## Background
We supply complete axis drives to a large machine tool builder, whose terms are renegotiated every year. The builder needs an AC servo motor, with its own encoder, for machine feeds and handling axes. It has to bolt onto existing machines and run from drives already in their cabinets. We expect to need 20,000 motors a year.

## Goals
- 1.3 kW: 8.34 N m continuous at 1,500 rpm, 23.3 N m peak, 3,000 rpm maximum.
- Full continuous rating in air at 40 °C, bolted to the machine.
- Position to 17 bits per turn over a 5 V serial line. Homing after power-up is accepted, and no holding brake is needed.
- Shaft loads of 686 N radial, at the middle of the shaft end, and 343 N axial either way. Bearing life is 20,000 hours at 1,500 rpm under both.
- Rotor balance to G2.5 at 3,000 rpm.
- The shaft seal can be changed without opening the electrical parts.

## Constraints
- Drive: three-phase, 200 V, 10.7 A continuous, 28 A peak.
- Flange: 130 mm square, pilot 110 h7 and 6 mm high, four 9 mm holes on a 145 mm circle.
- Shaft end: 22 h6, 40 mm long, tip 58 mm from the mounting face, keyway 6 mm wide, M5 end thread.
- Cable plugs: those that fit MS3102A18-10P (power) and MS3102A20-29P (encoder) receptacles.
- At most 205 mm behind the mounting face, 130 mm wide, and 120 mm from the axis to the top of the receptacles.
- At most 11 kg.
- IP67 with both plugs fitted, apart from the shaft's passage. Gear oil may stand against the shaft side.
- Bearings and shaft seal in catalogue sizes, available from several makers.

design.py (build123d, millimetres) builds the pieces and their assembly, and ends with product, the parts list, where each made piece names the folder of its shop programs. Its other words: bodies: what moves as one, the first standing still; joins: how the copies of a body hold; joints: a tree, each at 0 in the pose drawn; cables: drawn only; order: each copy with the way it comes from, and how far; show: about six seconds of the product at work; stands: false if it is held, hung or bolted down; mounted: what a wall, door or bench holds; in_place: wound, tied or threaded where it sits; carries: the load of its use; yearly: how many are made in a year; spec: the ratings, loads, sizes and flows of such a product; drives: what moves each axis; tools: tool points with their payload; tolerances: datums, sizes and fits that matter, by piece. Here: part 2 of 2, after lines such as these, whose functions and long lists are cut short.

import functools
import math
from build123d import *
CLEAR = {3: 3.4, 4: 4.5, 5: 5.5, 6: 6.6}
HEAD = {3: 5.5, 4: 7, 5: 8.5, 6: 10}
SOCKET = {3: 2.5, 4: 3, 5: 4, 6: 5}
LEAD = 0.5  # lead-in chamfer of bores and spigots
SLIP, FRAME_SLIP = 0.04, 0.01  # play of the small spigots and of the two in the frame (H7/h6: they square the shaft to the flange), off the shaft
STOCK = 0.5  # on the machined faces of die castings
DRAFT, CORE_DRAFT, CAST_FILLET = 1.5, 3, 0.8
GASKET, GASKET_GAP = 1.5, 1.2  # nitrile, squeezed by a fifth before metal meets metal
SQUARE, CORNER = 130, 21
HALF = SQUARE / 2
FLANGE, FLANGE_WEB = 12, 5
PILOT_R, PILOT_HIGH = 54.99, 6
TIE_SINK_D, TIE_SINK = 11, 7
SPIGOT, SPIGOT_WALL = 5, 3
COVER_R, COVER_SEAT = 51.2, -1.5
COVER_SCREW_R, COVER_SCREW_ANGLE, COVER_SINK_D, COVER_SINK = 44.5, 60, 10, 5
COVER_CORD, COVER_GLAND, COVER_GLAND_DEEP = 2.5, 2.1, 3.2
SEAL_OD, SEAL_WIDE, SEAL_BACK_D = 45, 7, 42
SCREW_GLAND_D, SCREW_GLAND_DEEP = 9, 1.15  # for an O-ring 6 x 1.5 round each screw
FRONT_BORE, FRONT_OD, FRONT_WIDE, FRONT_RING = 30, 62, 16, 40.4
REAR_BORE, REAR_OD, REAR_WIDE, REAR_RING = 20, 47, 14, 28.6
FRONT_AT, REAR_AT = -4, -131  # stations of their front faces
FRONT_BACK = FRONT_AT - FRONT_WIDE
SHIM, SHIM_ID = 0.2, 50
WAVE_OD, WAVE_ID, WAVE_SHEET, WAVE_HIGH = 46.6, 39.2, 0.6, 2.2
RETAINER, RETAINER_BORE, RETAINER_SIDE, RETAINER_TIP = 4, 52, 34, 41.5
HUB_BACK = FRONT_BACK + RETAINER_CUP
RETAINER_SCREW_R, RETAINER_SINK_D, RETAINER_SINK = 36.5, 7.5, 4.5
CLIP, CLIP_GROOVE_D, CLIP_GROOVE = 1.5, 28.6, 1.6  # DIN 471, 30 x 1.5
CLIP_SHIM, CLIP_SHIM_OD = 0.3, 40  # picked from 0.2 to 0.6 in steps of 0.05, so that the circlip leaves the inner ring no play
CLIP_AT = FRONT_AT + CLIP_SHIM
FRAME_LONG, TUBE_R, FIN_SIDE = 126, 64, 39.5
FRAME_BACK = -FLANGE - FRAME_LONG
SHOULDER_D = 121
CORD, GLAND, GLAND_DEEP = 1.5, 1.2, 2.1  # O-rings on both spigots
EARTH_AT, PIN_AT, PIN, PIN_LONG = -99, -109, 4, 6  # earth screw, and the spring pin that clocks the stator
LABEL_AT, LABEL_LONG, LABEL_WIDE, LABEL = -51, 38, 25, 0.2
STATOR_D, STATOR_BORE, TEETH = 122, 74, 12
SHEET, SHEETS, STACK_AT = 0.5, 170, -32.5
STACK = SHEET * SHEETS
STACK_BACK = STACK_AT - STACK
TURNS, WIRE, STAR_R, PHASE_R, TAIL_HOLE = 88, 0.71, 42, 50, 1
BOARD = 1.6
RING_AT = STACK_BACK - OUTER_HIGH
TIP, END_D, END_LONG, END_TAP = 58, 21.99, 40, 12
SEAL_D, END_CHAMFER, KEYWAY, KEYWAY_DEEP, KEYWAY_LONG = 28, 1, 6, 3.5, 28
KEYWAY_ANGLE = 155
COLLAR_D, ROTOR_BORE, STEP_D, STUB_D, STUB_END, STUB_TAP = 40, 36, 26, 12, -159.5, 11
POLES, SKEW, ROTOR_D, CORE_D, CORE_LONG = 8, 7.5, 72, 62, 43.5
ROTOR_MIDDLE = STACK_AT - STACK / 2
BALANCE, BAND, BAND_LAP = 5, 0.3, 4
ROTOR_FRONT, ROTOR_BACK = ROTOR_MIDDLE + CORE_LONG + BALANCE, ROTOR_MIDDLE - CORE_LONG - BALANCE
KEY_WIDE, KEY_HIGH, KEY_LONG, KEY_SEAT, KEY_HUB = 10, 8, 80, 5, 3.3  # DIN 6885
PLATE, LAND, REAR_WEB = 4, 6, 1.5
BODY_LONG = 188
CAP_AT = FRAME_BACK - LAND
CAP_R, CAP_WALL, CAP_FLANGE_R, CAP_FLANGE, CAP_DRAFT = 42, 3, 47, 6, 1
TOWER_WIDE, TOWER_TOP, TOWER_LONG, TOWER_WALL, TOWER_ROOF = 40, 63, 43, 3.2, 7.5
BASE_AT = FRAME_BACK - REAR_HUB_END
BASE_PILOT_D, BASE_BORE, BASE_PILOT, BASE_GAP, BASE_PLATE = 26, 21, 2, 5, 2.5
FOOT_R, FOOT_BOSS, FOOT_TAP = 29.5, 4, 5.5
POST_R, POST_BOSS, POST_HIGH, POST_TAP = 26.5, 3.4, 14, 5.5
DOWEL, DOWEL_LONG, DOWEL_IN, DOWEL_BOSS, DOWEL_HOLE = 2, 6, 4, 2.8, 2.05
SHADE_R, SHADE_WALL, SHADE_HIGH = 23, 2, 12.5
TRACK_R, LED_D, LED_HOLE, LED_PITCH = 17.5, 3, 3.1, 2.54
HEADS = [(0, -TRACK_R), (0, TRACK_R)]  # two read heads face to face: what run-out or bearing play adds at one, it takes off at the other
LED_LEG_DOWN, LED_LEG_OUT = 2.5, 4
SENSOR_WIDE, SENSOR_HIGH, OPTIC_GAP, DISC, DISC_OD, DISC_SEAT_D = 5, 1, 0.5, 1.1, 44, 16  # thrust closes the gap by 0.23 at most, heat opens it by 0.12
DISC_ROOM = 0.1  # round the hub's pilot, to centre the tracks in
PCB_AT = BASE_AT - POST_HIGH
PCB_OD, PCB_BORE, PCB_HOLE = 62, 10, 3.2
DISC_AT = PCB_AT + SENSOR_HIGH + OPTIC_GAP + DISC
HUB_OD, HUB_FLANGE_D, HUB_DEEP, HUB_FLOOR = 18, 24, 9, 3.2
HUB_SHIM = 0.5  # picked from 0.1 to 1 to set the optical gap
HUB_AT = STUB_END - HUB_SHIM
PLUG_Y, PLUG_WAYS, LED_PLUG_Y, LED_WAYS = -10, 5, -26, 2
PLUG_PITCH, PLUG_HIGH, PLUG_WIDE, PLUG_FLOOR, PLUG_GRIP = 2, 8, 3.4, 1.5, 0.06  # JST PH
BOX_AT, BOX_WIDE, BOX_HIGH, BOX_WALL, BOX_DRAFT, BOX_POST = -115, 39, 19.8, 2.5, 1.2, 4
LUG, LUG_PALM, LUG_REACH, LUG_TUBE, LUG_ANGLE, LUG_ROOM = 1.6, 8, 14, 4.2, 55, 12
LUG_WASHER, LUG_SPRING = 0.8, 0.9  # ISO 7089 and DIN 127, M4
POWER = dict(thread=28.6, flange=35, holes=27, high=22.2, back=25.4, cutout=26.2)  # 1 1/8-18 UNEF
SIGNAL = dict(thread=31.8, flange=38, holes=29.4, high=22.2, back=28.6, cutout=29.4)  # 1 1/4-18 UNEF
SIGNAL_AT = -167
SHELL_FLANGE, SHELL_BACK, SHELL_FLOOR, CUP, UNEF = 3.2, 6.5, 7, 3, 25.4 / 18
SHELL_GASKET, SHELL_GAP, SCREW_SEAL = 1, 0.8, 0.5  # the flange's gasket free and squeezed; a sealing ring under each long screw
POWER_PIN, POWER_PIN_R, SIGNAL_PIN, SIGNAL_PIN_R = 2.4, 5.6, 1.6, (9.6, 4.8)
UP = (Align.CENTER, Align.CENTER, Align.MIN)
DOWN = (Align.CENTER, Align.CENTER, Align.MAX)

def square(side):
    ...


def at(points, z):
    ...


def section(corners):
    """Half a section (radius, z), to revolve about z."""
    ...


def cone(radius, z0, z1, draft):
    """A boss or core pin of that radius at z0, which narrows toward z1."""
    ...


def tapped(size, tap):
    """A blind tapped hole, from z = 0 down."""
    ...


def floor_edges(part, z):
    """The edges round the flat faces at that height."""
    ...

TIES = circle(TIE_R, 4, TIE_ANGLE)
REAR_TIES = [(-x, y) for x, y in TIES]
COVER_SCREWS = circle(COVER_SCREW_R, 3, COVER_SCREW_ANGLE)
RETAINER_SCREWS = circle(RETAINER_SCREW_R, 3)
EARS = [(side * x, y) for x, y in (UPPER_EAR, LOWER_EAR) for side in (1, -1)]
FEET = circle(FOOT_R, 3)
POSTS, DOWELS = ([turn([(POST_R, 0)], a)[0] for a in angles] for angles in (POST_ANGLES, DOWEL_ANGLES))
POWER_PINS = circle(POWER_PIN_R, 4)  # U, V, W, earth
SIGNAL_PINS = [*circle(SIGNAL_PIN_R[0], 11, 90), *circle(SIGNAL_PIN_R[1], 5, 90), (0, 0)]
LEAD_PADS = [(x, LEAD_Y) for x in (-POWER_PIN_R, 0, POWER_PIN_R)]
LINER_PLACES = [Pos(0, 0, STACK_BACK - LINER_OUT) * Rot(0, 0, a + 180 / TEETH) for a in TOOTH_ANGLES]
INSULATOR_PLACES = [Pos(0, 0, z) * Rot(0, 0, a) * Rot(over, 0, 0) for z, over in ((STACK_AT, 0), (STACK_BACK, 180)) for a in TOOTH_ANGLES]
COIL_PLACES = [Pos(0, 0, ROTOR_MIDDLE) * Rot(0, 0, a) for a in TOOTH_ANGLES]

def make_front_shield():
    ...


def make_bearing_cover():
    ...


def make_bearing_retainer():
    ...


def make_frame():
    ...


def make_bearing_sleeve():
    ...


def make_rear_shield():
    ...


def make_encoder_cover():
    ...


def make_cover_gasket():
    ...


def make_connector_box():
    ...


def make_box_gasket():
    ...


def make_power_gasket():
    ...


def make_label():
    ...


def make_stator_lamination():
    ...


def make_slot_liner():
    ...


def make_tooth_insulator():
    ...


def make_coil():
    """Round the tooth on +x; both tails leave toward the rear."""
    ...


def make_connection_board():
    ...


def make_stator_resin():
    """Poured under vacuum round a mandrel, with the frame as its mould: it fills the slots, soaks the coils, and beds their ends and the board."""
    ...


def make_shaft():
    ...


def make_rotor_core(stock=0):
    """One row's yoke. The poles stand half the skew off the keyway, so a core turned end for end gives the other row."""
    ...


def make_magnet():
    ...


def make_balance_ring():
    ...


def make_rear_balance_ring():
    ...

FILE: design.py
def washer(outer, inner, thick):
    with BuildPart() as ring:
        Cylinder(outer / 2, thick, align=UP)
        Hole(inner / 2)
    return ring.part


@functools.cache
def make_magnet_band():
    return washer(ROTOR_D + 2 * BAND, ROTOR_D + 0.04, 2 * (CORE_LONG + BAND_LAP))


@functools.cache
def make_rotor_key():
    with BuildPart() as key:
        with BuildSketch():
            SlotOverall(KEY_LONG, KEY_WIDE)
        extrude(amount=KEY_HIGH)
        chamfer(key.edges().group_by(Axis.Z)[0] + key.edges().group_by(Axis.Z)[-1], 0.5)
    return key.part


# ---------------------------------------------------------------- encoder


@functools.cache
def encoder_base_casting():
    top = BASE_GAP + BASE_PLATE
    with BuildPart() as base:
        add(cone(SHADE_R + SHADE_WALL + 0.3, BASE_GAP, SHADE_HIGH, 2))  # plate, and the wall that shades the disc
        with Locations(*FEET):
            add(cone(FOOT_BOSS, BASE_GAP, -STOCK, CORE_DRAFT))
        with BuildSketch(Plane.XY.offset(BASE_GAP)):
            for x, y in FEET:
                SlotCenterPoint((x * 0.8, y * 0.8), (x, y), 2 * FOOT_BOSS + 1)
        extrude(amount=BASE_PLATE, taper=CORE_DRAFT)
        with Locations(*POSTS):
            add(cone(POST_BOSS, BASE_GAP, POST_HIGH + STOCK, 2))
        with Locations(*DOWELS):
            add(cone(DOWEL_BOSS, BASE_GAP, POST_HIGH + STOCK, 2))
        add(cone(BASE_PILOT_D / 2 + STOCK + 0.3, BASE_GAP, -BASE_PILOT, CORE_DRAFT))
        add(cone(SHADE_R + 0.1, POST_HIGH + STOCK, top, 4), mode=Mode.SUBTRACT)
        fillet([e for e in floor_edges(base, top) if e.geom_type == GeomType.CIRCLE and e.is_closed], CAST_FILLET)
        add(cone(BASE_BORE / 2, top, -BASE_PILOT, CORE_DRAFT), mode=Mode.SUBTRACT)
    return base.part


@functools.cache
def make_encoder_base():
    pilot = (BASE_PILOT_D - SLIP) / 2
    with BuildPart() as base:
        add(encoder_base_casting())
        revolve(section([(0, -BASE_PILOT), (pilot - 0.3, -BASE_PILOT), (pilot, 0.3 - BASE_PILOT), (pilot, 0), (HALF, 0), (HALF, POST_HIGH), (0, POST_HIGH)]), Axis.Z, mode=Mode.INTERSECT)
        with Locations(*FEET):
            Hole(CLEAR[3] / 2)
        with Locations(*at(POSTS, POST_HIGH)):
            add(tapped(3, POST_TAP), mode=Mode.SUBTRACT)
        with Locations(*at(DOWELS, POST_HIGH)):  # reamed; the dowels stop on the drilled part
            CounterBoreHole(DOWEL / 2 - 0.1, DOWEL / 2, DOWEL_IN, DOWEL_IN + 1)
        with Locations(*HEADS):
            Hole(LED_HOLE / 2)
    return base.part


def hub_profile():
    """Outside (radius, z) from the shaft's side; z = 0 is the floor that the shim bears on."""
    seat, pilot = HUB_AT - DISC_AT, DISC_SEAT_D / 2
    skirt = [(HUB_OD / 2 - 0.3, -HUB_DEEP), (HUB_OD / 2, 0.3 - HUB_DEEP), (HUB_OD / 2, -0.5), (HUB_FLANGE_D / 2, -0.5)]
    return skirt, [(HUB_FLANGE_D / 2, seat), (pilot, seat), (pilot, HUB_FLOOR - 0.3), (pilot - 0.3, HUB_FLOOR)]


@functools.cache
def make_encoder_hub():
    skirt, nose = hub_profile()
    bore = STUB_D / 2
    with BuildPart() as hub:
        revolve(section([*skirt, *nose, (CLEAR[4] / 2, HUB_FLOOR), (CLEAR[4] / 2, 0), (bore, 0), (bore, LEAD - HUB_DEEP), (bore + LEAD, -HUB_DEEP)]), Axis.Z)
    return hub.part


@functools.cache
def make_code_disc():
    return washer(DISC_OD, DISC_SEAT_D + DISC_ROOM, DISC)


@functools.cache
def make_encoder_board():
    with BuildPart() as board:
        with BuildSketch():
            Circle(PCB_OD / 2)
            Circle(PCB_BORE / 2, mode=Mode.SUBTRACT)
            with Locations(*POSTS):
                Circle(PCB_HOLE / 2, mode=Mode.SUBTRACT)
            with Locations(*DOWELS):
                Circle(DOWEL_HOLE / 2, mode=Mode.SUBTRACT)
        extrude(amount=BOARD)
    return board.part


@functools.cache
def make_optical_sensor():
    with BuildPart() as chip:
        Box(SENSOR_WIDE, SENSOR_WIDE, SENSOR_HIGH, align=DOWN)
    return chip.part


@functools.cache
def make_led():
    with BuildPart() as led:
        revolve(section([(0, -1), (1.9, -1), (1.9, 0), (LED_D / 2, 0), (LED_D / 2, 4.2, 1.4), (0, 4.2)]), Axis.Z)
        for x in (-LED_PITCH / 2, LED_PITCH / 2):  # legs, bent aside
            with Locations((x, 0, -1)):
                Box(0.5, 0.5, LED_LEG_DOWN - 1, align=DOWN)
            with Locations((x, 0.25, -LED_LEG_DOWN)):
                Box(0.5, LED_LEG_OUT + 0.25, 0.5, align=(Align.CENTER, Align.MAX, Align.CENTER))
    return led.part


def plug_shape(ways, less=0):
    with BuildSketch(Plane.XY.offset(PLUG_FLOOR)) as shape:
        Rectangle(PLUG_PITCH * ways + 1 - less, PLUG_WIDE - less)
        Rectangle(0.8 * ways, 2.5, align=(Align.CENTER, Align.MIN))  # key
    return shape.sketch


def jst_socket(ways):
    with BuildPart() as socket:
        Box(PLUG_PITCH * ways + 4, 5, PLUG_HIGH - 1.5, align=UP)
        extrude(plug_shape(ways, PLUG_GRIP), amount=PLUG_HIGH, mode=Mode.SUBTRACT)  # friction lock
    return socket.part


def jst_plug(ways):
    with BuildPart() as plug:
        extrude(plug_shape(ways), amount=PLUG_HIGH - PLUG_FLOOR)
        with Locations((0, 0, PLUG_HIGH)):
            Box(PLUG_PITCH * ways + 1.8, PLUG_WIDE, 1, align=DOWN)  # grip
    return plug.part


# ---------------------------------------------------------------- standard parts


def receptacle(size, pins, pin):
    """Box-mounting shell with its insert; z = 0 is the flange's underside."""
    r, high = size["thread"] / 2, size["high"]
    crests = [high - 2.5 - UNEF * k for k in range(int((high - SHELL_FLANGE - 4) / UNEF))]
    thread = [c for z in crests for c in ((r, z), (r, z - 0.3), (r - 0.6, z - 0.15 - UNEF / 2))]
    with BuildPart() as shell:
        revolve(section([(0, SHELL_FLOOR), (r - 2.2, SHELL_FLOOR), (r - 2.2, high - 0.4), (r - 1.8, high), (r - 1.1, high), (r - 0.6, high - 0.5), (r - 0.6, high - 2), *thread,
                         (r - 0.6, 0), (size["back"] / 2, 0), (size["back"] / 2, -SHELL_BACK), (0, -SHELL_BACK)]), Axis.Z)
        with BuildSketch():
            RectangleRounded(size["flange"], size["flange"], 3.5)
            with Locations(*square(size["holes"])):
                Circle(1.6, mode=Mode.SUBTRACT)
        extrude(amount=SHELL_FLANGE)
        with Locations((0, 2.2 - r, SHELL_FLOOR)):  # polarising key
            Box(1.8, 2, high - SHELL_FLOOR - 1.5, align=UP)
        with Locations(*pins):
            add(contact(size, pin), mode=Mode.SUBTRACT)
    return shell.part


def contact(size, pin):
    """A pin with its solder cup, and the collar that holds it in the insert."""
    r, tip, end = pin / 2, size["high"] - 4.5, -SHELL_BACK - CUP
    with BuildPart() as piece:
        revolve(section([(0, tip), (r, tip, r - 0.1), (r, -SHELL_BACK), (r + 0.4, -SHELL_BACK), (r + 0.4, end), (0, end)]), Axis.Z)
        Cylinder(r + 0.5, SHELL_FLANGE, align=UP)
    return piece.part


def flange_gasket(size):
    with BuildPart() as gasket:
        with BuildSketch():
            RectangleRounded(size["flange"], size["flange"], 3.5)
            Circle(size["cutout"] / 2, mode=Mode.SUBTRACT)
            with Locations(*square(size["holes"])):
                Circle(CLEAR[3] / 2, mode=Mode.SUBTRACT)
        extrude(amount=SHELL_GASKET / 2, both=True)
    return gasket.part


def make_power_receptacle():
    return receptacle(POWER, POWER_PINS, POWER_PIN)


def make_encoder_receptacle():
    return receptacle(SIGNAL, SIGNAL_PINS, SIGNAL_PIN)


@functools.cache
def make_power_contact():
    return contact(POWER, POWER_PIN)


@functools.cache
def make_encoder_contact():
    return contact(SIGNAL, SIGNAL_PIN)


def make_earth_lug():
    """The wire leaves along +x."""
    with BuildPart() as lug:
        with BuildSketch():
            Circle(LUG_PALM / 2)
            Rectangle(LUG_PALM / 2, LUG_PALM, align=(Align.MIN, Align.CENTER))
            Circle(2.15, mode=Mode.SUBTRACT)
        extrude(amount=LUG)
        for x, wide, high, corner in ((LUG_PALM / 2, LUG_PALM, LUG, 0.3), (LUG_REACH / 2, LUG_TUBE, LUG_TUBE, 2)):  # the palm opens into the tube
            with BuildSketch(Plane.YZ.offset(x)):
                RectangleRounded(wide, high, corner, align=(Align.CENTER, Align.MIN))
        loft()
        with BuildSketch(Plane.YZ.offset(LUG_REACH / 2)):
            RectangleRounded(LUG_TUBE, LUG_TUBE, 2, align=(Align.CENTER, Align.MIN))
            with Locations((0, LUG_TUBE / 2)):
                Circle(1.3, mode=Mode.SUBTRACT)
        extrude(amount=LUG_REACH / 2)
    return lug.part


def make_spring_washer():
    with BuildPart() as ring:
        add(washer(7.6, 4.6, LUG_SPRING))
        with Locations(Pos(3, 0, LUG_SPRING / 2) * Rot(30, 0, 0)):  # the slanting split
            Box(3, 0.3, 4 * LUG_SPRING, mode=Mode.SUBTRACT)
    return ring.part


def ball_row(bore, od):
    """Pitch radius and ball radius of a deep groove bearing."""
    return (bore + od) / 4, 0.15 * (od - bore)


def inner_ring(bore, od, wide, ring):
    pitch, ball = ball_row(bore, od)
    with BuildPart() as piece:
        revolve(section([(bore / 2, 0.3), (bore / 2 + 0.3, 0), (ring / 2, 0), (ring / 2, wide), (bore / 2 + 0.3, wide), (bore / 2, wide - 0.3)]), Axis.Z)
        with Locations((0, 0, wide / 2)):
            Torus(pitch, ball + 0.03, mode=Mode.SUBTRACT)
    return piece.part


def outer_ring(bore, od, wide, ring, face):
    """With both seals, which lie a little below the ring's faces."""
    (pitch, ball), r, lip, inner = ball_row(bore, od), od / 2, face / 2, ring / 2 + 0.1
    with BuildPart() as piece:
        revolve(section([(r, 0.3), (r, wide - 0.3), (r - 0.3, wide), (lip, wide), (lip, wide - 0.3), (inner, wide - 0.3), (inner, wide - 1.3), (lip, wide - 1.3),
                         (lip, 1.3), (inner, 1.3), (inner, 0.3), (lip, 0.3), (lip, 0), (r - 0.3, 0)]), Axis.Z)
        with Locations((0, 0, wide / 2)):
            Torus(pitch, ball)
    return piece.part


def make_oil_seal():
    """The closed side lies on z = 0; the sprung lip faces the customer's oil."""
    r, h, w = SEAL_D / 2, (SEAL_OD - SEAL_D) / 2, SEAL_WIDE
    case = [(0.93, 0), (1, 0.1), (1, 0.9), (0.95, 1), (0.78, 1), (0.74, 0.95), (0.74, 0.28)]
    lip = [(0.3, 0.28), (0.25, 0.42), (0.3, 0.56), (0.3, 0.76), (0.36, 0.8), (0.36, 0.88), (0.3, 0.95), (0.23, 0.95), (0, 0.72), (0.205, 0.28), (0.22, 0)]
    with BuildPart() as seal:
        with BuildSketch(Plane.XZ):
            Polygon(*[(r + a * h, b * w) for a, b in case], *[(r + a * w, b * w) for a, b in lip], align=None)
            with Locations((r + 0.34 * w, 0.66 * w)):
                Circle(0.07 * w)  # garter spring
        revolve(axis=Axis.Z)
    return seal.part


def make_circlip():
    inner, lug, back, gap, wide = CLIP_GROOVE_D / 2, 5, 3.5, 4.2, 4
    across = (gap + wide) / 2
    with BuildPart() as ring:
        with BuildSketch() as flat:
            with Locations((0, 0.2 * back)):
                Circle(inner + 0.8 * back)
            with Locations((-across, -0.6 * inner), (across, -0.6 * inner)):
                Rectangle(wide, inner + lug, align=(Align.CENTER, Align.MAX))
            Circle(inner + lug, mode=Mode.INTERSECT)
            Circle(inner, mode=Mode.SUBTRACT)
            Rectangle(gap, inner + 2 * lug, align=(Align.CENTER, Align.MAX), mode=Mode.SUBTRACT)
            fillet(flat.vertices(), 0.5)
            down = math.sqrt((inner + lug - 2) ** 2 - across**2)
            with Locations((-across, -down), (across, -down)):
                Circle(1, mode=Mode.SUBTRACT)  # for the pliers
        extrude(amount=CLIP)
    return ring.part


def make_wave_washer():
    """At its working height; 3.9 high when free, so that it presses with 90 N."""
    wave, turns = (WAVE_HIGH - WAVE_SHEET) / 2, [math.radians(10 * k) for k in range(36)]
    rims = [Edge.make_spline([(d / 2 * math.cos(a), d / 2 * math.sin(a), wave + wave * math.cos(3 * a)) for a in turns], periodic=True) for d in (WAVE_ID, WAVE_OD)]
    with BuildPart() as ring:
        extrude(Face.make_surface_from_curves(*rims), amount=WAVE_SHEET, dir=(0, 0, 1))
    return ring.part


def make_stator_pin():
    with BuildPart() as pin:
        Cylinder(PIN / 2, PIN_LONG, align=DOWN)
        chamfer(pin.edges().filter_by(GeomType.CIRCLE), 0.75, 0.4)
        Hole(PIN / 2 - 0.8)
        Box(PIN, 0.5, PIN_LONG, align=(Align.MIN, Align.CENTER, Align.MAX), mode=Mode.SUBTRACT)  # the slot, in the line of the load
    return pin.part


@functools.cache
def make_dowel():
    with BuildPart() as pin:
        Cylinder(DOWEL / 2, DOWEL_LONG, align=UP)
        chamfer(pin.edges().filter_by(GeomType.CIRCLE), 0.2)
    return pin.part


def o_ring(bore, cord):
    with BuildPart() as ring:
        Torus((bore + cord) / 2, cord / 2)
    return ring.part


def shank(size, long):
    return section([(0, 0), (size / 2, 0), (size / 2, 0.12 * size - long), (0.38 * size, -long), (0, -long)])


@functools.cache
def socket_screw(size, long):
    r = HEAD[size] / 2
    with BuildPart() as screw:
        revolve(shank(size, long), Axis.Z)
        revolve(section([(0, 0), (r, 0), (r, 0.9 * size), (0.9 * r, size), (0, size)]), Axis.Z)
        with BuildSketch(Plane.XY.offset(size)):
            RegularPolygon(SOCKET[size] / 2, 6, major_radius=False)
        extrude(amount=-0.55 * size, mode=Mode.SUBTRACT)
    return screw.part


@functools.cache
def pan_screw(size, long):
    r, high = {3: (2.8, 2.4), 4: (4, 3.1)}[size]
    with BuildPart() as screw:
        revolve(shank(size, long), Axis.Z)
        revolve(section([(0, 0), (r, 0), (r, high, 0.55 * high), (0, high)]), Axis.Z)
        with BuildSketch(Plane.XY.offset(high)):
            Rectangle(size, size / 5)
            Rectangle(size / 5, size)
        extrude(amount=-0.6 * high, mode=Mode.SUBTRACT)
    return screw.part


# ---------------------------------------------------------------- places

MOTOR = Location(Plane((0, 0, HALF), x_dir=(0, 1, 0), z_dir=(1, 0, 0)))


def station(z, angle=0):
    """On the axis, facing the shaft's tip."""
    return MOTOR * Pos(0, 0, z) * Rot(0, 0, angle)


def rearward(z):
    """On the axis, facing the rear."""
    return station(z) * Rot(0, 180, 0)


def on_top(z, high):
    """Above the axis, facing up; its y runs to the rear."""
    return station(z) * Pos(0, high, 0) * Rot(-90, 0, 0)


def on_rotor(z, angle=0):
    return station(z, KEYWAY_ANGLE + angle)


MAGNET_PLACES = [(ROTOR_MIDDLE + row * CORE_LONG / 2, row * SKEW / 2 + 360 * k / POLES) for row in (1, -1) for k in range(POLES)]
FLOOR = on_top(BOX_AT, HALF)
BOX = FLOOR * Pos(0, 0, GASKET_GAP)
POWER_SEAT = BOX * Pos(0, 0, BOX_HIGH + SHELL_GAP)
SIGNAL_SEAT = on_top(SIGNAL_AT, TOWER_TOP + SHELL_GAP)
EARTH = on_top(EARTH_AT, HALF) * Rot(0, 0, LUG_ANGLE)
PCB_TOP = rearward(PCB_AT - BOARD)
PLUG, LED_PLUG = PCB_TOP * Pos(0, PLUG_Y), PCB_TOP * Pos(0, LED_PLUG_Y) * Rot(0, 0, 180)
LEDS = [rearward(BASE_AT) * Pos(*p, BASE_GAP) * Rot(0, 0, 90) for p in HEADS]

if __name__ == "__main__":
    assembly = Compound(children=[
        station(-FLANGE) * make_frame(),  # Frame-1
        station(0) * make_front_shield(),  # Front shield-1
        station(0) * make_bearing_cover(),  # Bearing cover-1
        station(HUB_BACK - RETAINER) * make_bearing_retainer(),  # Bearing retainer-1
        rearward(FRAME_BACK) * make_rear_shield(),  # Rear shield-1
        rearward(FRAME_BACK) * make_bearing_sleeve(),  # Bearing sleeve-1
        rearward(CAP_AT - GASKET_GAP + GASKET) * make_cover_gasket(),  # Cover gasket-1
        rearward(CAP_AT) * make_encoder_cover(),  # Encoder cover-1
        FLOOR * Pos(0, 0, (GASKET_GAP - GASKET) / 2) * make_box_gasket(),  # Box gasket-1
        BOX * make_connector_box(),  # Connector box-1
        on_top(LABEL_AT, HALF) * make_label(),  # Label-1
        *[station(STACK_BACK + SHEET * k) * make_stator_lamination() for k in range(SHEETS)],  # Stator lamination
        *[MOTOR * place * make_slot_liner() for place in LINER_PLACES],  # Slot liner
        *[MOTOR * place * make_tooth_insulator() for place in INSULATOR_PLACES],  # Tooth insulator
        *[MOTOR * place * make_coil() for place in COIL_PLACES],  # Coil
        rearward(RING_AT) * make_connection_board(),  # Connection board-1
        station(0) * make_stator_resin(),  # Stator resin-1
        on_top(PIN_AT, HALF) * make_stator_pin(),  # Stator pin-1
        on_rotor(0) * make_shaft(),  # Shaft-1
        on_rotor(ROTOR_MIDDLE) * Pos(ROTOR_BORE / 2 - KEY_SEAT, 0, 0) * Rot(0, 90, 0) * make_rotor_key(),  # Rotor key-1
        on_rotor(ROTOR_MIDDLE) * make_rotor_core(),  # Rotor core-1
        on_rotor(ROTOR_MIDDLE) * Rot(180, 0, 0) * make_rotor_core(),  # Rotor core-2
        *[on_rotor(z, a) * make_magnet() for z, a in MAGNET_PLACES],  # Magnet
        on_rotor(ROTOR_FRONT - BALANCE) * make_balance_ring(),  # Balance ring-1
        on_rotor(ROTOR_BACK + BALANCE) * Rot(180, 0, 0) * make_rear_balance_ring(),  # Rear balance ring-1
        on_rotor(ROTOR_MIDDLE - CORE_LONG - BAND_LAP) * make_magnet_band(),  # Magnet band-1
        station(FRONT_BACK) * inner_ring(FRONT_BORE, FRONT_OD, FRONT_WIDE, FRONT_RING),  # Front bearing inner ring-1
        station(FRONT_BACK) * outer_ring(FRONT_BORE, FRONT_OD, FRONT_WIDE, FRONT_RING, RETAINER_BORE),  # Front bearing outer ring-1
        station(REAR_AT - REAR_WIDE) * inner_ring(REAR_BORE, REAR_OD, REAR_WIDE, REAR_RING),  # Rear bearing inner ring-1
        station(REAR_AT - REAR_WIDE) * outer_ring(REAR_BORE, REAR_OD, REAR_WIDE, REAR_RING, WAVE_ID),  # Rear bearing outer ring-1
        on_rotor(FRONT_AT) * washer(CLIP_SHIM_OD, FRONT_BORE + 0.1, CLIP_SHIM),  # Circlip shim-1
        on_rotor(CLIP_AT) * make_circlip(),  # Circlip-1
        station(FRONT_AT) * washer(FRONT_OD - 0.2, SHIM_ID, SHIM),  # Shim-1
        rearward(REAR_AT - REAR_WIDE) * make_wave_washer(),  # Wave washer-1
        station(PILOT_HIGH - SEAL_WIDE) * make_oil_seal(),  # Oil seal-1
        station(PILOT_HIGH - COVER_GLAND_DEEP + COVER_CORD / 2) * o_ring(102, COVER_CORD),  # Cover O-ring-1
        station(-FLANGE - GLAND_DEEP / 2) * o_ring(SHOULDER_D - 0.3, CORD),  # Front O-ring-1
        station(FRAME_BACK + GLAND_DEEP / 2) * o_ring(STATOR_D - 0.3, CORD),  # Rear O-ring-1
        *[station(COVER_SEAT - SCREW_GLAND_DEEP / 2) * Pos(p) * o_ring(SCREW_GLAND_D - 2 * CORD, CORD) for p in COVER_SCREWS],  # Screw O-ring
        rearward(BASE_AT) * make_encoder_base(),  # Encoder base-1
        *[place * make_led() for place in LEDS],  # Encoder LED
        *[rearward(PCB_AT + DOWEL_IN) * Pos(p) * make_dowel() for p in DOWELS],  # Board dowel
        rearward(STUB_END) * washer(10, 5, HUB_SHIM),  # Hub shim-1
        rearward(HUB_AT) * make_encoder_hub(),  # Encoder hub-1
        rearward(DISC_AT) * make_code_disc(),  # Code disc-1
        rearward(PCB_AT) * make_encoder_board(),  # Encoder board-1
        *[rearward(PCB_AT) * Pos(p) * make_optical_sensor() for p in HEADS],  # Optical sensor
        PLUG * jst_socket(PLUG_WAYS),  # Board socket-1
        PLUG * jst_plug(PLUG_WAYS),  # Harness plug-1
        LED_PLUG * jst_socket(LED_WAYS),  # LED socket-1
        LED_PLUG * jst_plug(LED_WAYS),  # LED plug-1
        POWER_SEAT * Pos(0, 0, -(SHELL_GAP + SHELL_GASKET) / 2) * make_power_gasket(),  # Power gasket-1
        POWER_SEAT * make_power_receptacle(),  # Power receptacle-1
        *[POWER_SEAT * Pos(p) * make_power_contact() for p in POWER_PINS],  # Power contact
        SIGNAL_SEAT * Pos(0, 0, -SHELL_GAP / 2) * flange_gasket(SIGNAL),  # Encoder gasket-1
        SIGNAL_SEAT * make_encoder_receptacle(),  # Encoder receptacle-1
        *[SIGNAL_SEAT * Pos(p) * make_encoder_contact() for p in SIGNAL_PINS],  # Encoder contact
        EARTH * make_earth_lug(),  # Earth lug-1
        EARTH * Pos(0, 0, LUG) * washer(9, 4.3, LUG_WASHER),  # Earth washer-1
        EARTH * Pos(0, 0, LUG + LUG_WASHER) * make_spring_washer(),  # Spring washer-1
        EARTH * Pos(0, 0, LUG + LUG_WASHER + LUG_SPRING) * pan_screw(4, 8),  # Earth screw-1
        *[station(-TIE_SINK) * Pos(p) * socket_screw(6, 20) for p in TIES],  # Frame screw
        *[rearward(FRAME_BACK - PLATE) * Pos(p) * socket_screw(6, 20) for p in REAR_TIES],  # Frame screw
        *[station(PILOT_HIGH - COVER_SINK) * Pos(p) * socket_screw(5, 12) for p in COVER_SCREWS],  # Cover screw
        *[station(COVER_SEAT - RETAINER_SINK) * Pos(p) * socket_screw(4, 16) for p in RETAINER_SCREWS],  # Retainer screw
        *[rearward(CAP_AT - CAP_FLANGE) * Pos(p) * socket_screw(4, 12) for p in EARS],  # Encoder cover screw
        rearward(HUB_AT - HUB_FLOOR) * socket_screw(4, 12),  # Hub screw-1
        *[rearward(BASE_AT - BASE_GAP - BASE_PLATE) * Pos(p) * pan_screw(3, 12) for p in FEET],  # Base screw
        *[PCB_TOP * Pos(p) * pan_screw(3, 6) for p in POSTS],  # Board screw
        *[POWER_SEAT * Pos(*p, SHELL_FLANGE) * washer(6, 3.2, SCREW_SEAL) for p in square(POWER["holes"])],  # Sealing ring
        *[POWER_SEAT * Pos(*p, SHELL_FLANGE + SCREW_SEAL) * pan_screw(3, 30) for p in square(POWER["holes"])],  # Box screw
        *[SIGNAL_SEAT * Pos(*p, SHELL_FLANGE) * pan_screw(3, 8) for p in square(SIGNAL["holes"])],  # Receptacle screw
    ])


# ---------------------------------------------------------------- product


def copies(name, count, first=1):
    return [f"{name}-{k}" for k in range(first, first + count)]


def made(material, finish, name, **more):
    return {name: {"folder": name.lower().replace(" ", "_"), "material": material, "finish": finish, **more}}


def bought(what, material, finish, grams, **more):
    return {"bought": what, "material": material, "finish": finish, "grams": grams, **more}


def fit(diameter, z, size):
    """The band of a seat or spigot round the piece's axis."""
    return {"at": [diameter / 2, 0, z], "size": size}


def spot(place, *point):
    return list((place * Pos(*point)).position)


def way(place, *direction):
    return list(((place * Pos(*direction)).position - place.position).normalized())


def wire(d, finish, *points):
    """A lead through points (place, point, direction)."""
    return {"d": d, "finish": finish, "through": [["stator", spot(place, *point), way(place, *direction)] for place, point, direction in points]}


def loop(d, finish, start, points, end):
    """A lead along a spline through points; start and end are (place, point, direction)."""
    ends = [(spot(place, *point), way(place, *direction)) for place, point, direction in (start, end)]
    path = Edge.make_spline([Vector(p) for p in (ends[0][0], *points, ends[1][0])], [Vector(u) for _, u in ends], scale=False)
    return wire(d, finish, *[(Location(), path @ (k / 32), path % (k / 32)) for k in range(33)])


def put(names, toward, travel=40):
    return {"put": names if isinstance(names, list) else [names], "from": toward, "travel": travel}


FRONT, REAR, ABOVE = [1, 0, 0], [-1, 0, 0], [0, 0, 1]
BLACK = "#1b1c1e paint"

LAMINATIONS, LINERS, INSULATORS, COILS = copies("Stator lamination", SHEETS), copies("Slot liner", TEETH), copies("Tooth insulator", 2 * TEETH), copies("Coil", TEETH)
MAGNETS, POWER_CONTACTS, SIGNAL_CONTACTS = copies("Magnet", 2 * POLES), copies("Power contact", 4), copies("Encoder contact", len(SIGNAL_PINS))
RINGS, LAMPS, SENSORS, BOARD_DOWELS = ["Balance ring-1", "Rear balance ring-1"], copies("Encoder LED", 2), copies("Optical sensor", 2), copies("Board dowel", 2)
POWER_UNIT = "waterproof receptacle CE05-2A18-10PD, IP67, 4 pins, 23 A, 500 V, pin D bonded to its conductive shell"
SIGNAL_UNIT = "waterproof receptacle 97F3102E20-29P, IP67, 17 pins, 13 A, conductive shell"
SHELL = "black zinc plate"
FRONT_UNIT, REAR_UNIT = "ball bearing 6206-2RS C3, 30 x 62 x 16", "ball bearing 6204-2RS C3, 20 x 47 x 14"
CUPS = -SHELL_BACK - CUP
SPIGOT_MIDDLE, SPIGOT_BAND = (GLAND_DEEP + SPIGOT) / 2, [-0.015, FRAME_SLIP]  # 121 h6 and 122 h6, from the sizes as drawn

# Supply and wiring; the drive, its breaker, stop button and overload guard stand in the cabinet, and the motor has no fuse of its own.
#   Power, from the drive: 3 x 200 V, 10.7 A rated, 28 A peak. Pins A, B, C -> ETFE leads of 1.5 mm2 -> connection board
#     -> four coils in parallel for each phase -> star point on the board. Pin D -> earth lead -> lug on a bare spot of the frame;
#     the other housings are earthed through their bare joint faces and screws. The power receptacle's shell is bonded to pin D,
#     and its plated flange is screwed down on the box's bare stops, whose bare feet stand on the frame.
#     With hot magnets, 88 turns give 9.6 N m in the air gap at 10.7 A and 24.4 N m at 28 A. Between lines they
#     make 175 V at 3000 rpm when cold. A phase has 0.22 ohm cold, and the winding loses 93 W at 10.7 A.
#   Encoder, from the drive: 5 V, 0.15 A. 5 V, 0 V, the RS-485 pair and frame ground -> harness -> plug J1 on the encoder board.
#     Frame ground goes on from J1.5 to a plated land on one of the board's posts, and through the bare base and the rear shield to the frame.
#     A TVS array beside J1 clamps both data lines to 0 V, ahead of the driver.
#     The board takes the mean of its two read heads. On the test bench a master encoder measures the error that is left
#     round the turn, and the angle to phase U; both are kept in the board's memory.
#   LEDs: 16 mA from the 5 V rail, switched by Q1 -> plug J2 -> two leads round the board's edge -> both LEDs in series.
#     J2.2 -> red lead -> the lower LED's anode; its cathode -> white lead -> the upper LED's anode; its cathode -> black lead -> J2.1.
# The power leads lie in loops in the box, so that the receptacle lifts clear of it for soldering; the earth lead is the longest.
LOOPS = [
    [(-7, 6, -2), (-8, 9, 6.5), (-2, 15, 8.5), (5, 13.5, 5.5), (7, 4.5, 5)],
    [(1, 7, -4), (2, 5.5, -0.5), (3, -8, 12.5), (-7, -10.5, 12.5), (-11, -6, 7.5), (-5, 2, 4)],
    [(5.5, 6.5, -3.5), (11, 3, 7), (11, -7.5, 10.5), (3.5, -11, 6), (-2.5, -5, 4)],
    [(12, 5.5, 5), (6.5, 11.5, 8.5), (-8, 10, 12.5), (-14.5, -2, 2.5), (-6.5, -7.5, 2.5)]]
STARTS = [*((rearward(RING_AT), (x, y, 0), (0, 0.15, -1)) for x, y in LEAD_PADS[::-1]), (EARTH, (LUG_REACH, 0, LUG_TUBE / 2), (1, 0, 0))]
POWER_LEADS = [
    loop(2, colour, start, [spot(FLOOR, *p) for p in points], (POWER_SEAT, (*pin, CUPS), (0, 0, 1)))
    for start, points, pin, colour in zip(STARTS, LOOPS, POWER_PINS, ("red plastic", "white plastic", "blue plastic", "green plastic"))]
# The harness meanders over the board, so that the cover comes off far enough to reach the plug.
HARNESS_HIGH, HARNESS_PITCH = 14, 1.3
MEANDER = [(0, -3.5, 90), (10, 5, 0), (22, 14, 90), (10, 23, 180), (0, 32, 90)]  # x, y and heading
HARNESS = [
    wire(1.1, colour, (PLUG, (-k * PLUG_PITCH, 0, PLUG_HIGH), (0, 0, 1)),
         *[(PCB_TOP * Pos(x, y, HARNESS_HIGH) * Rot(0, 0, heading), (0, k * HARNESS_PITCH, 0), (1, 0, 0)) for x, y, heading in MEANDER],
         (SIGNAL_SEAT, (*SIGNAL_PINS[-k % 11], CUPS), (0, 0, 1)))
    for k, colour in zip(range(-2, 3), ("green plastic", "white plastic", "blue plastic", "black plastic", "red plastic"))]


def led_leg(led, side, out=1):
    """The end of a leg, heading away from its LED or toward it."""
    return LEDS[led], (side * LED_PITCH / 2, -LED_LEG_OUT, -LED_LEG_DOWN), (0, -out, 0)


def under_base(radius, angle, direction, high=BASE_GAP - LED_LEG_DOWN):
    """A point round the encoder's base; the direction's x points outward."""
    return rearward(BASE_AT) * Rot(0, 0, angle), (radius, 0, high), direction


def to_led_plug(angle, side):
    """Out from under the base at that angle, round the board's edge, and down into the plug."""
    edge = PCB_OD / 2 + 4
    return [under_base(edge - 6, angle, (1, 0, 0)), under_base(edge, angle, (0, 0, 1), BASE_GAP + 4), under_base(edge, angle, (0, 0, 1), POST_HIGH + PLUG_HIGH),
            (LED_PLUG, (side * PLUG_PITCH / 2 - 4, 2 + side, PLUG_HIGH + 5.5), (1, -0.5, 0)), (LED_PLUG, (side * PLUG_PITCH / 2, 0, PLUG_HIGH), (0, 0, -1))]


LED_LEADS = [
    wire(0.8, "black plastic", led_leg(1, 1), under_base(TRACK_R + 3, 0, (0, -1, 0)), under_base(TRACK_R + 3, -35, (0, -1, 0)), *to_led_plug(-55, -1)),
    wire(0.8, "white plastic", led_leg(1, -1), under_base(TRACK_R, 0, (0, -1, 0)), led_leg(0, 1, -1)),
    wire(0.8, "red plastic", led_leg(0, -1), *to_led_plug(-62, 1))]

product = {
    "name": "AC servo motor, 1.3 kW, 130 mm flange",
    "yearly": 20000,
    "pieces": {
        **made("aluminium 6063-T6", BLACK, "Frame"),
        **made("aluminium A380", "aluminium", "Front shield"),
        **made("aluminium A380", "aluminium", "Bearing cover"),
        **made("steel DC01", "zinc steel", "Bearing retainer"),
        **made("aluminium A380", BLACK, "Rear shield"),
        **made("mild steel S235", "bright steel", "Bearing sleeve"),
        **made("rubber NBR", "black rubber", "Cover gasket"),
        **made("aluminium A380", BLACK, "Encoder cover"),
        **made("rubber NBR", "black rubber", "Box gasket"),
        **made("aluminium A380", BLACK, "Connector box"),
        **made("rubber NBR", "black rubber", "Power gasket"),
        **made("PET", "white plastic", "Label"),
        **made("electrical steel M400-50A", "steel", "Stator lamination"),
        **made("PET", "#efe9d2 plastic", "Slot liner"),
        **made("PBT-GF30 V0", "#d9c98a plastic", "Tooth insulator"),
        **made("FR4", "green", "Connection board"),
        **made("steel C45", "bright steel", "Shaft"),
        **made("sintered steel", "steel", "Rotor core"),
        **made("brass C360", "brass", "Balance ring"),
        **made("brass C360", "brass", "Rear balance ring"),
        **made("aluminium A380", "aluminium", "Encoder base"),
        **made("aluminium 6061-T6", "aluminium", "Encoder hub"),
        **made("FR4", "green", "Encoder board"),
        "Coil": bought(f"enamelled copper winding wire {WIRE} mm, class F, {TURNS} turns", "copper", "copper", 70),
        "Stator resin": bought("epoxy potting resin, mineral filled, class F, 0.8 W/mK", "epoxy", "#3a2f28 plastic", 313),  # the coils run 20 K above the frame
        "Magnet": bought("NdFeB arc magnet N38SH, crowned, 43.5 x 23 x 5", "neodymium magnet", "nickel", 30),
        "Magnet band": bought("glass fibre banding tape 0.3 mm, epoxy impregnated", "glass fibre and epoxy", "#c9c28e plastic", 11.4),
        "Rotor key": bought("parallel key DIN6885 A 10 x 8 x 80, steel C45", "steel C45", "bright steel", 48),
        "Front bearing inner ring": bought(FRONT_UNIT, "bearing steel 100Cr6", "bright steel", 65),
        "Front bearing outer ring": bought(FRONT_UNIT, "bearing steel 100Cr6", "bright steel", 135),
        "Rear bearing inner ring": bought(REAR_UNIT, "bearing steel 100Cr6", "bright steel", 33),
        "Rear bearing outer ring": bought(REAR_UNIT, "bearing steel 100Cr6", "bright steel", 73),
        "Circlip": bought("shaft circlip DIN 471 30 x 1.5, groove 28.6 x 1.6", "spring steel", "blackened spring steel", 3.2),
        "Shim": bought("shim ring 50 x 62 x 0.2, steel, DIN 988", "steel strip, cold rolled", "steel", 1.7),  # picked so that the cover clamps the outer ring
        "Circlip shim": bought("shim ring 30 x 40 x 0.3, steel", "steel strip, cold rolled", "steel", 1.3),
        "Hub shim": bought("shim ring 5 x 10 x 0.5, steel, DIN 988", "steel strip, cold rolled", "steel", 0.2),
        "Wave washer": bought("wave spring washer for bearing 6204, 46.6 x 39.2 x 0.6, 90 N", "spring steel", "bright steel", 2.3, flexible=True),
        "Oil seal": bought("rotary shaft seal 28 x 45 x 7, type A, nbr", "rubber", "black rubber", 13),
        "Cover O-ring": {"bought": "ORING 102x2.5", "finish": "black rubber"},
        "Screw O-ring": {"bought": "ORING 6x1.5", "finish": "black rubber"},
        "Front O-ring": bought("O-ring 120 x 1.5, nitrile, stretched onto the front spigot", "rubber NBR", "black rubber", 0.8),
        "Rear O-ring": bought("O-ring 120 x 1.5, nitrile, stretched onto the rear spigot", "rubber NBR", "black rubber", 0.8),
        "Encoder LED": bought("infrared LED 3 mm, collimated, 850 nm, 20 mA", "epoxy", "clear", 0.2),
        "Code disc": bought("code disc 44 x 16 x 1.1, chrome on glass, 2048 lines", "glass", "chrome", 3.6),
        "Optical sensor": bought("photodiode array encoder chip, QFN 5 x 5, 3.3 V", "epoxy", "black plastic", 0.1),
        "Board socket": bought("JST PH socket B5B-PH-SM4-TB, 5 ways", "PA6", "white plastic", 0.6),
        "Harness plug": bought("JST PH plug PHR-5 with crimp contacts", "PA6", "white plastic", 0.4),
        "LED socket": bought("JST PH socket B2B-PH-SM4-TB, 2 ways", "PA6", "white plastic", 0.3),
        "LED plug": bought("JST PH plug PHR-2 with crimp contacts", "PA6", "white plastic", 0.2),
        "Power receptacle": bought(POWER_UNIT, "aluminium", SHELL, 26),
        "Power contact": bought(POWER_UNIT, "brass", "silver", 1.2),
        "Encoder receptacle": bought(SIGNAL_UNIT, "aluminium", SHELL, 31),
        "Encoder contact": bought(SIGNAL_UNIT, "brass", "silver", 0.6),
        "Encoder gasket": bought("flange gasket for MIL-DTL-5015 shell 20", "rubber", "black rubber", 1),
        "Earth lug": bought("bare ring terminal 2.5 mm2, M4", "copper, tinned", "tin", 1.2),
        "Earth washer": {"bought": "ISO7089 M4"},
        "Spring washer": bought("spring lock washer M4, DIN 127 B, 4.1 x 7.6 x 0.9", "zinc steel", "zinc steel", 0.2),
        "Sealing ring": bought("flat sealing ring 3.2 x 6 x 0.5, soft aluminium, for M3", "aluminium", "aluminium", 0.03),
        "Stator pin": bought("slotted spring pin ISO 8752 4 x 6, heavy duty, 11.24 kN", "spring steel", "oiled spring steel", 0.35),
        "Board dowel": {"bought": "ISO2338 2x6"},
        "Earth screw": {"bought": "ISO7045 M4x8"},
        # The screws below all have a locking and sealing patch on the thread, which their names leave out
        "Frame screw": {"bought": "ISO4762 M6x20", "finish": "blackened steel"},
        "Cover screw": {"bought": "ISO4762 M5x12", "finish": "blackened steel"},
        "Retainer screw": {"bought": "ISO4762 M4x16", "finish": "blackened steel"},
        "Encoder cover screw": {"bought": "ISO4762 M4x12", "finish": "blackened steel"},
        "Hub screw": {"bought": "ISO4762 M4x12"},
        "Base screw": {"bought": "ISO7045 M3x12"},
        "Board screw": {"bought": "ISO7045 M3x6"},
        "Box screw": {"bought": "ISO7045 M3x30", "finish": "blackened steel"},
        "Receptacle screw": {"bought": "ISO7045 M3x8", "finish": "blackened steel"},
    },
    "bodies": {
        "stator": ["Frame-1"],
        "rotor": ["Shaft-1", "Rotor key-1", *copies("Rotor core", 2), *MAGNETS, *RINGS, "Magnet band-1", "Front bearing inner ring-1",
                  "Rear bearing inner ring-1", "Circlip shim-1", "Circlip-1", "Hub shim-1", "Encoder hub-1", "Code disc-1", "Hub screw-1"],
    },
    "joins": [
        *[[a, b, "glue"] for a, b in zip(LAMINATIONS, LAMINATIONS[1:])],  # bonding varnish, baked under pressure
        *[[sheet, "Frame-1", "press"] for sheet in LAMINATIONS],
        ["Stator pin-1", "Frame-1", "press"],
        *[[coil, insulator, "tie"] for coil, insulator in zip(2 * COILS, INSULATORS)],
        *[[coil, "Connection board-1", "solder"] for coil in COILS],
        *[["Stator resin-1", piece, "glue"] for piece in (*COILS, *LINERS, "Connection board-1", "Frame-1")],
        ["Rear shield-1", "Bearing sleeve-1", "overmould"],
        *[[piece, "Shaft-1", "press"] for piece in (*copies("Rotor core", 2), *RINGS, "Front bearing inner ring-1", "Rear bearing inner ring-1")],
        *[[magnet, f"Rotor core-{1 + k // POLES}", "glue"] for k, magnet in enumerate(MAGNETS)],
        *[["Magnet band-1", ring, "glue"] for ring in RINGS],
        ["Circlip-1", "Shaft-1", "snap"],
        ["Oil seal-1", "Bearing cover-1", "press"],
        ["Code disc-1", "Encoder hub-1", "glue"],  # cured by ultraviolet light, once the disc runs true
        *[[led, "Encoder base-1", "glue"] for led in LAMPS],
        *[[dowel, "Encoder base-1", "press"] for dowel in BOARD_DOWELS],
        *[[sensor, "Encoder board-1", "solder"] for sensor in SENSORS],
        ["Board socket-1", "Encoder board-1", "solder"],
        ["LED socket-1", "Encoder board-1", "solder"],
        *[[plug, socket, "press"] for plug, socket in (("Harness plug-1", "Board socket-1"), ("LED plug-1", "LED socket-1"))],  # friction locks that a hand parts
        ["Cover gasket-1", "Encoder cover-1", "glue"],  # by its adhesive back
        ["Label-1", "Frame-1", "glue"],
    ],
    "tolerances": {
        "Frame": {"features": [fit(SHOULDER_D, -SPIGOT_MIDDLE, "H7"), fit(STATOR_D, SPIGOT_MIDDLE - FRAME_LONG, "H7")]},
        "Front shield": {"features": [fit(SHOULDER_D - FRAME_SLIP, -FLANGE - SPIGOT_MIDDLE, SPIGOT_BAND)]},
        "Rear shield": {"features": [fit(STATOR_D - FRAME_SLIP, -SPIGOT_MIDDLE, SPIGOT_BAND)]},
    },
    "joints": [{"name": "shaft", "type": "hinge", "on": "stator", "moves": "rotor", "at": [0, 0, HALF], "axis": FRONT}],
    "drives": [{"joint": "shaft", "by": ["Coil-1", "Magnet-1"], "rated": 8.34, "peak": 23.3, "speed": 18000, "brake": False}],
    "tools": [{"on": "Shaft-1", "at": [TIP - END_LONG / 2, 0, HALF], "payload_kg": 70}],
    "cables": [*POWER_LEADS, *HARNESS, *LED_LEADS],
    "order": [
        {"group": "stator", "steps": [
            {"put": [LAMINATIONS[0]]},
            *[put(sheet, FRONT, 5) for sheet in LAMINATIONS[1:]],
            put(LINERS, FRONT, STACK + 10),
            put(INSULATORS[:TEETH], FRONT, 10),
            put(INSULATORS[TEETH:], REAR, 10),
            {"put": COILS, "in_place": "wound"}]},
        {"group": "bearing cover", "steps": [{"put": ["Bearing cover-1"]}, put("Oil seal-1", FRONT, 15)]},
        {"group": "rotor", "steps": [
            {"put": ["Shaft-1"]},
            put("Balance ring-1", REAR, 140),
            put("Rotor key-1", way(on_rotor(0), 1, 0, 0), 15),
            put("Rotor core-1", REAR, 135),
            put("Rotor core-2", REAR, 90),
            put("Rear balance ring-1", REAR, 45),
            *[put(magnet, way(on_rotor(z, a), 1, 0, 0), 15) for magnet, (z, a) in zip(MAGNETS, MAGNET_PLACES)],
            {"put": ["Magnet band-1"], "in_place": "wound"},  # then cured, balanced in two planes, and magnetised
            put(["Rear bearing inner ring-1", "Rear bearing outer ring-1"], REAR),
            put("Bearing retainer-1", FRONT, 90),
            put(["Front bearing inner ring-1", "Front bearing outer ring-1"], FRONT, 90),
            put("Circlip shim-1", FRONT, 70),
            put("Circlip-1", FRONT, 70),
            put("Front shield-1", FRONT, 90),
            put(copies("Retainer screw", 3), FRONT, 90),
            put("Shim-1", FRONT, 70),
            put(copies("Screw O-ring", 3), FRONT, 70),
            put("@bearing cover", FRONT, 70),
            put(copies("Cover screw", 3), FRONT, 70),
            put("Cover O-ring-1", FRONT, 60),
            put("Front O-ring-1", REAR, 150)]},
        {"group": "rear shield", "steps": [
            {"put": ["Bearing sleeve-1"]},
            put("Rear shield-1", REAR, 20),  # cast round the sleeve
            put("Rear O-ring-1", FRONT, 15),
            put("Wave washer-1", FRONT, 25)]},
        {"group": "encoder base", "steps": [{"put": ["Encoder base-1"]}, put(LAMPS, FRONT, 15), put(BOARD_DOWELS, REAR, 10)]},
        {"group": "encoder board", "steps": [{"put": ["Encoder board-1"]}, put(SENSORS, FRONT, 10), put(["Board socket-1", "LED socket-1"], REAR, 10)]},
        {"group": "encoder cover", "steps": [
            {"put": ["Encoder cover-1"]},
            put("Encoder gasket-1", ABOVE, 10),
            put(["Encoder receptacle-1", *SIGNAL_CONTACTS], ABOVE, 20),
            put(copies("Receptacle screw", 4), ABOVE),
            put("Cover gasket-1", FRONT, 10)]},
        {"put": ["Frame-1"]},
        put("Stator pin-1", ABOVE, 10),
        put("@stator", REAR, 125),  # the hot frame has 0.27 of play; the stack's groove runs over the pin
        put("Connection board-1", REAR, 20),  # once the frame is cold, its leads first through the slot
        {"put": ["Stator resin-1"], "in_place": "poured"},
        put("@rear shield", REAR, 20),
        put(copies("Frame screw", 4, 5), REAR),
        put("@rotor", FRONT, 155),
        put(copies("Frame screw", 4), FRONT, 80),
        put("@encoder base", REAR, 20),
        put(copies("Base screw", 3), REAR),
        put("Hub shim-1", REAR, 20),
        put("Encoder hub-1", REAR, 20),
        put("Hub screw-1", REAR, 20),
        put("Code disc-1", REAR, 20),  # its pole tracks set to the magnets, and its lines centred to 0.005 under a camera, on the turning shaft
        put("@encoder board", REAR, 10),
        put(copies("Board screw", 3), REAR, 20),
        put(["Harness plug-1", "LED plug-1"], REAR, 10),
        put("@encoder cover", REAR),
        put(copies("Encoder cover screw", 4), REAR, 60),
        put("Earth lug-1", ABOVE),
        put("Earth washer-1", ABOVE),
        put("Spring washer-1", ABOVE),
        put("Earth screw-1", ABOVE),
        put("Box gasket-1", ABOVE),
        put("Connector box-1", ABOVE),
        put("Power gasket-1", ABOVE, 10),
        put(["Power receptacle-1", *POWER_CONTACTS], ABOVE, 20),
        put(copies("Sealing ring", 4), ABOVE, 25),
        put(copies("Box screw", 4), ABOVE, 55),
        put("Label-1", ABOVE, 50),
    ],
    "show": [
        {"move": {"shaft": 180}, "seconds": 1},
        {"move": {"shaft": 90}, "seconds": 0.7},
        {"move": {"shaft": 1170}, "seconds": 3, "steady": True},
        {"move": {"shaft": 1080}, "seconds": 1.3},
    ],
    "carries": [{"on": ["Shaft-1"], "newtons": 686}, {"on": ["Shaft-1"], "newtons": 343, "way": REAR}],
    "stands": False,
    "mounted": ["Front shield-1"],
    "spec": {"size": [BODY_LONG + TIP, SQUARE, 174], "grams": 9900, "mates": [["Front shield-1", "PCD 145"], ["Shaft-1", "M5"]], "volts": 200, "watts": 1300,
             "ip": 67,  # with both plugs screwed on, and apart from the shaft's passage
             "loads": [{"joint": "shaft", "newton_metres": 23.3}]},
}
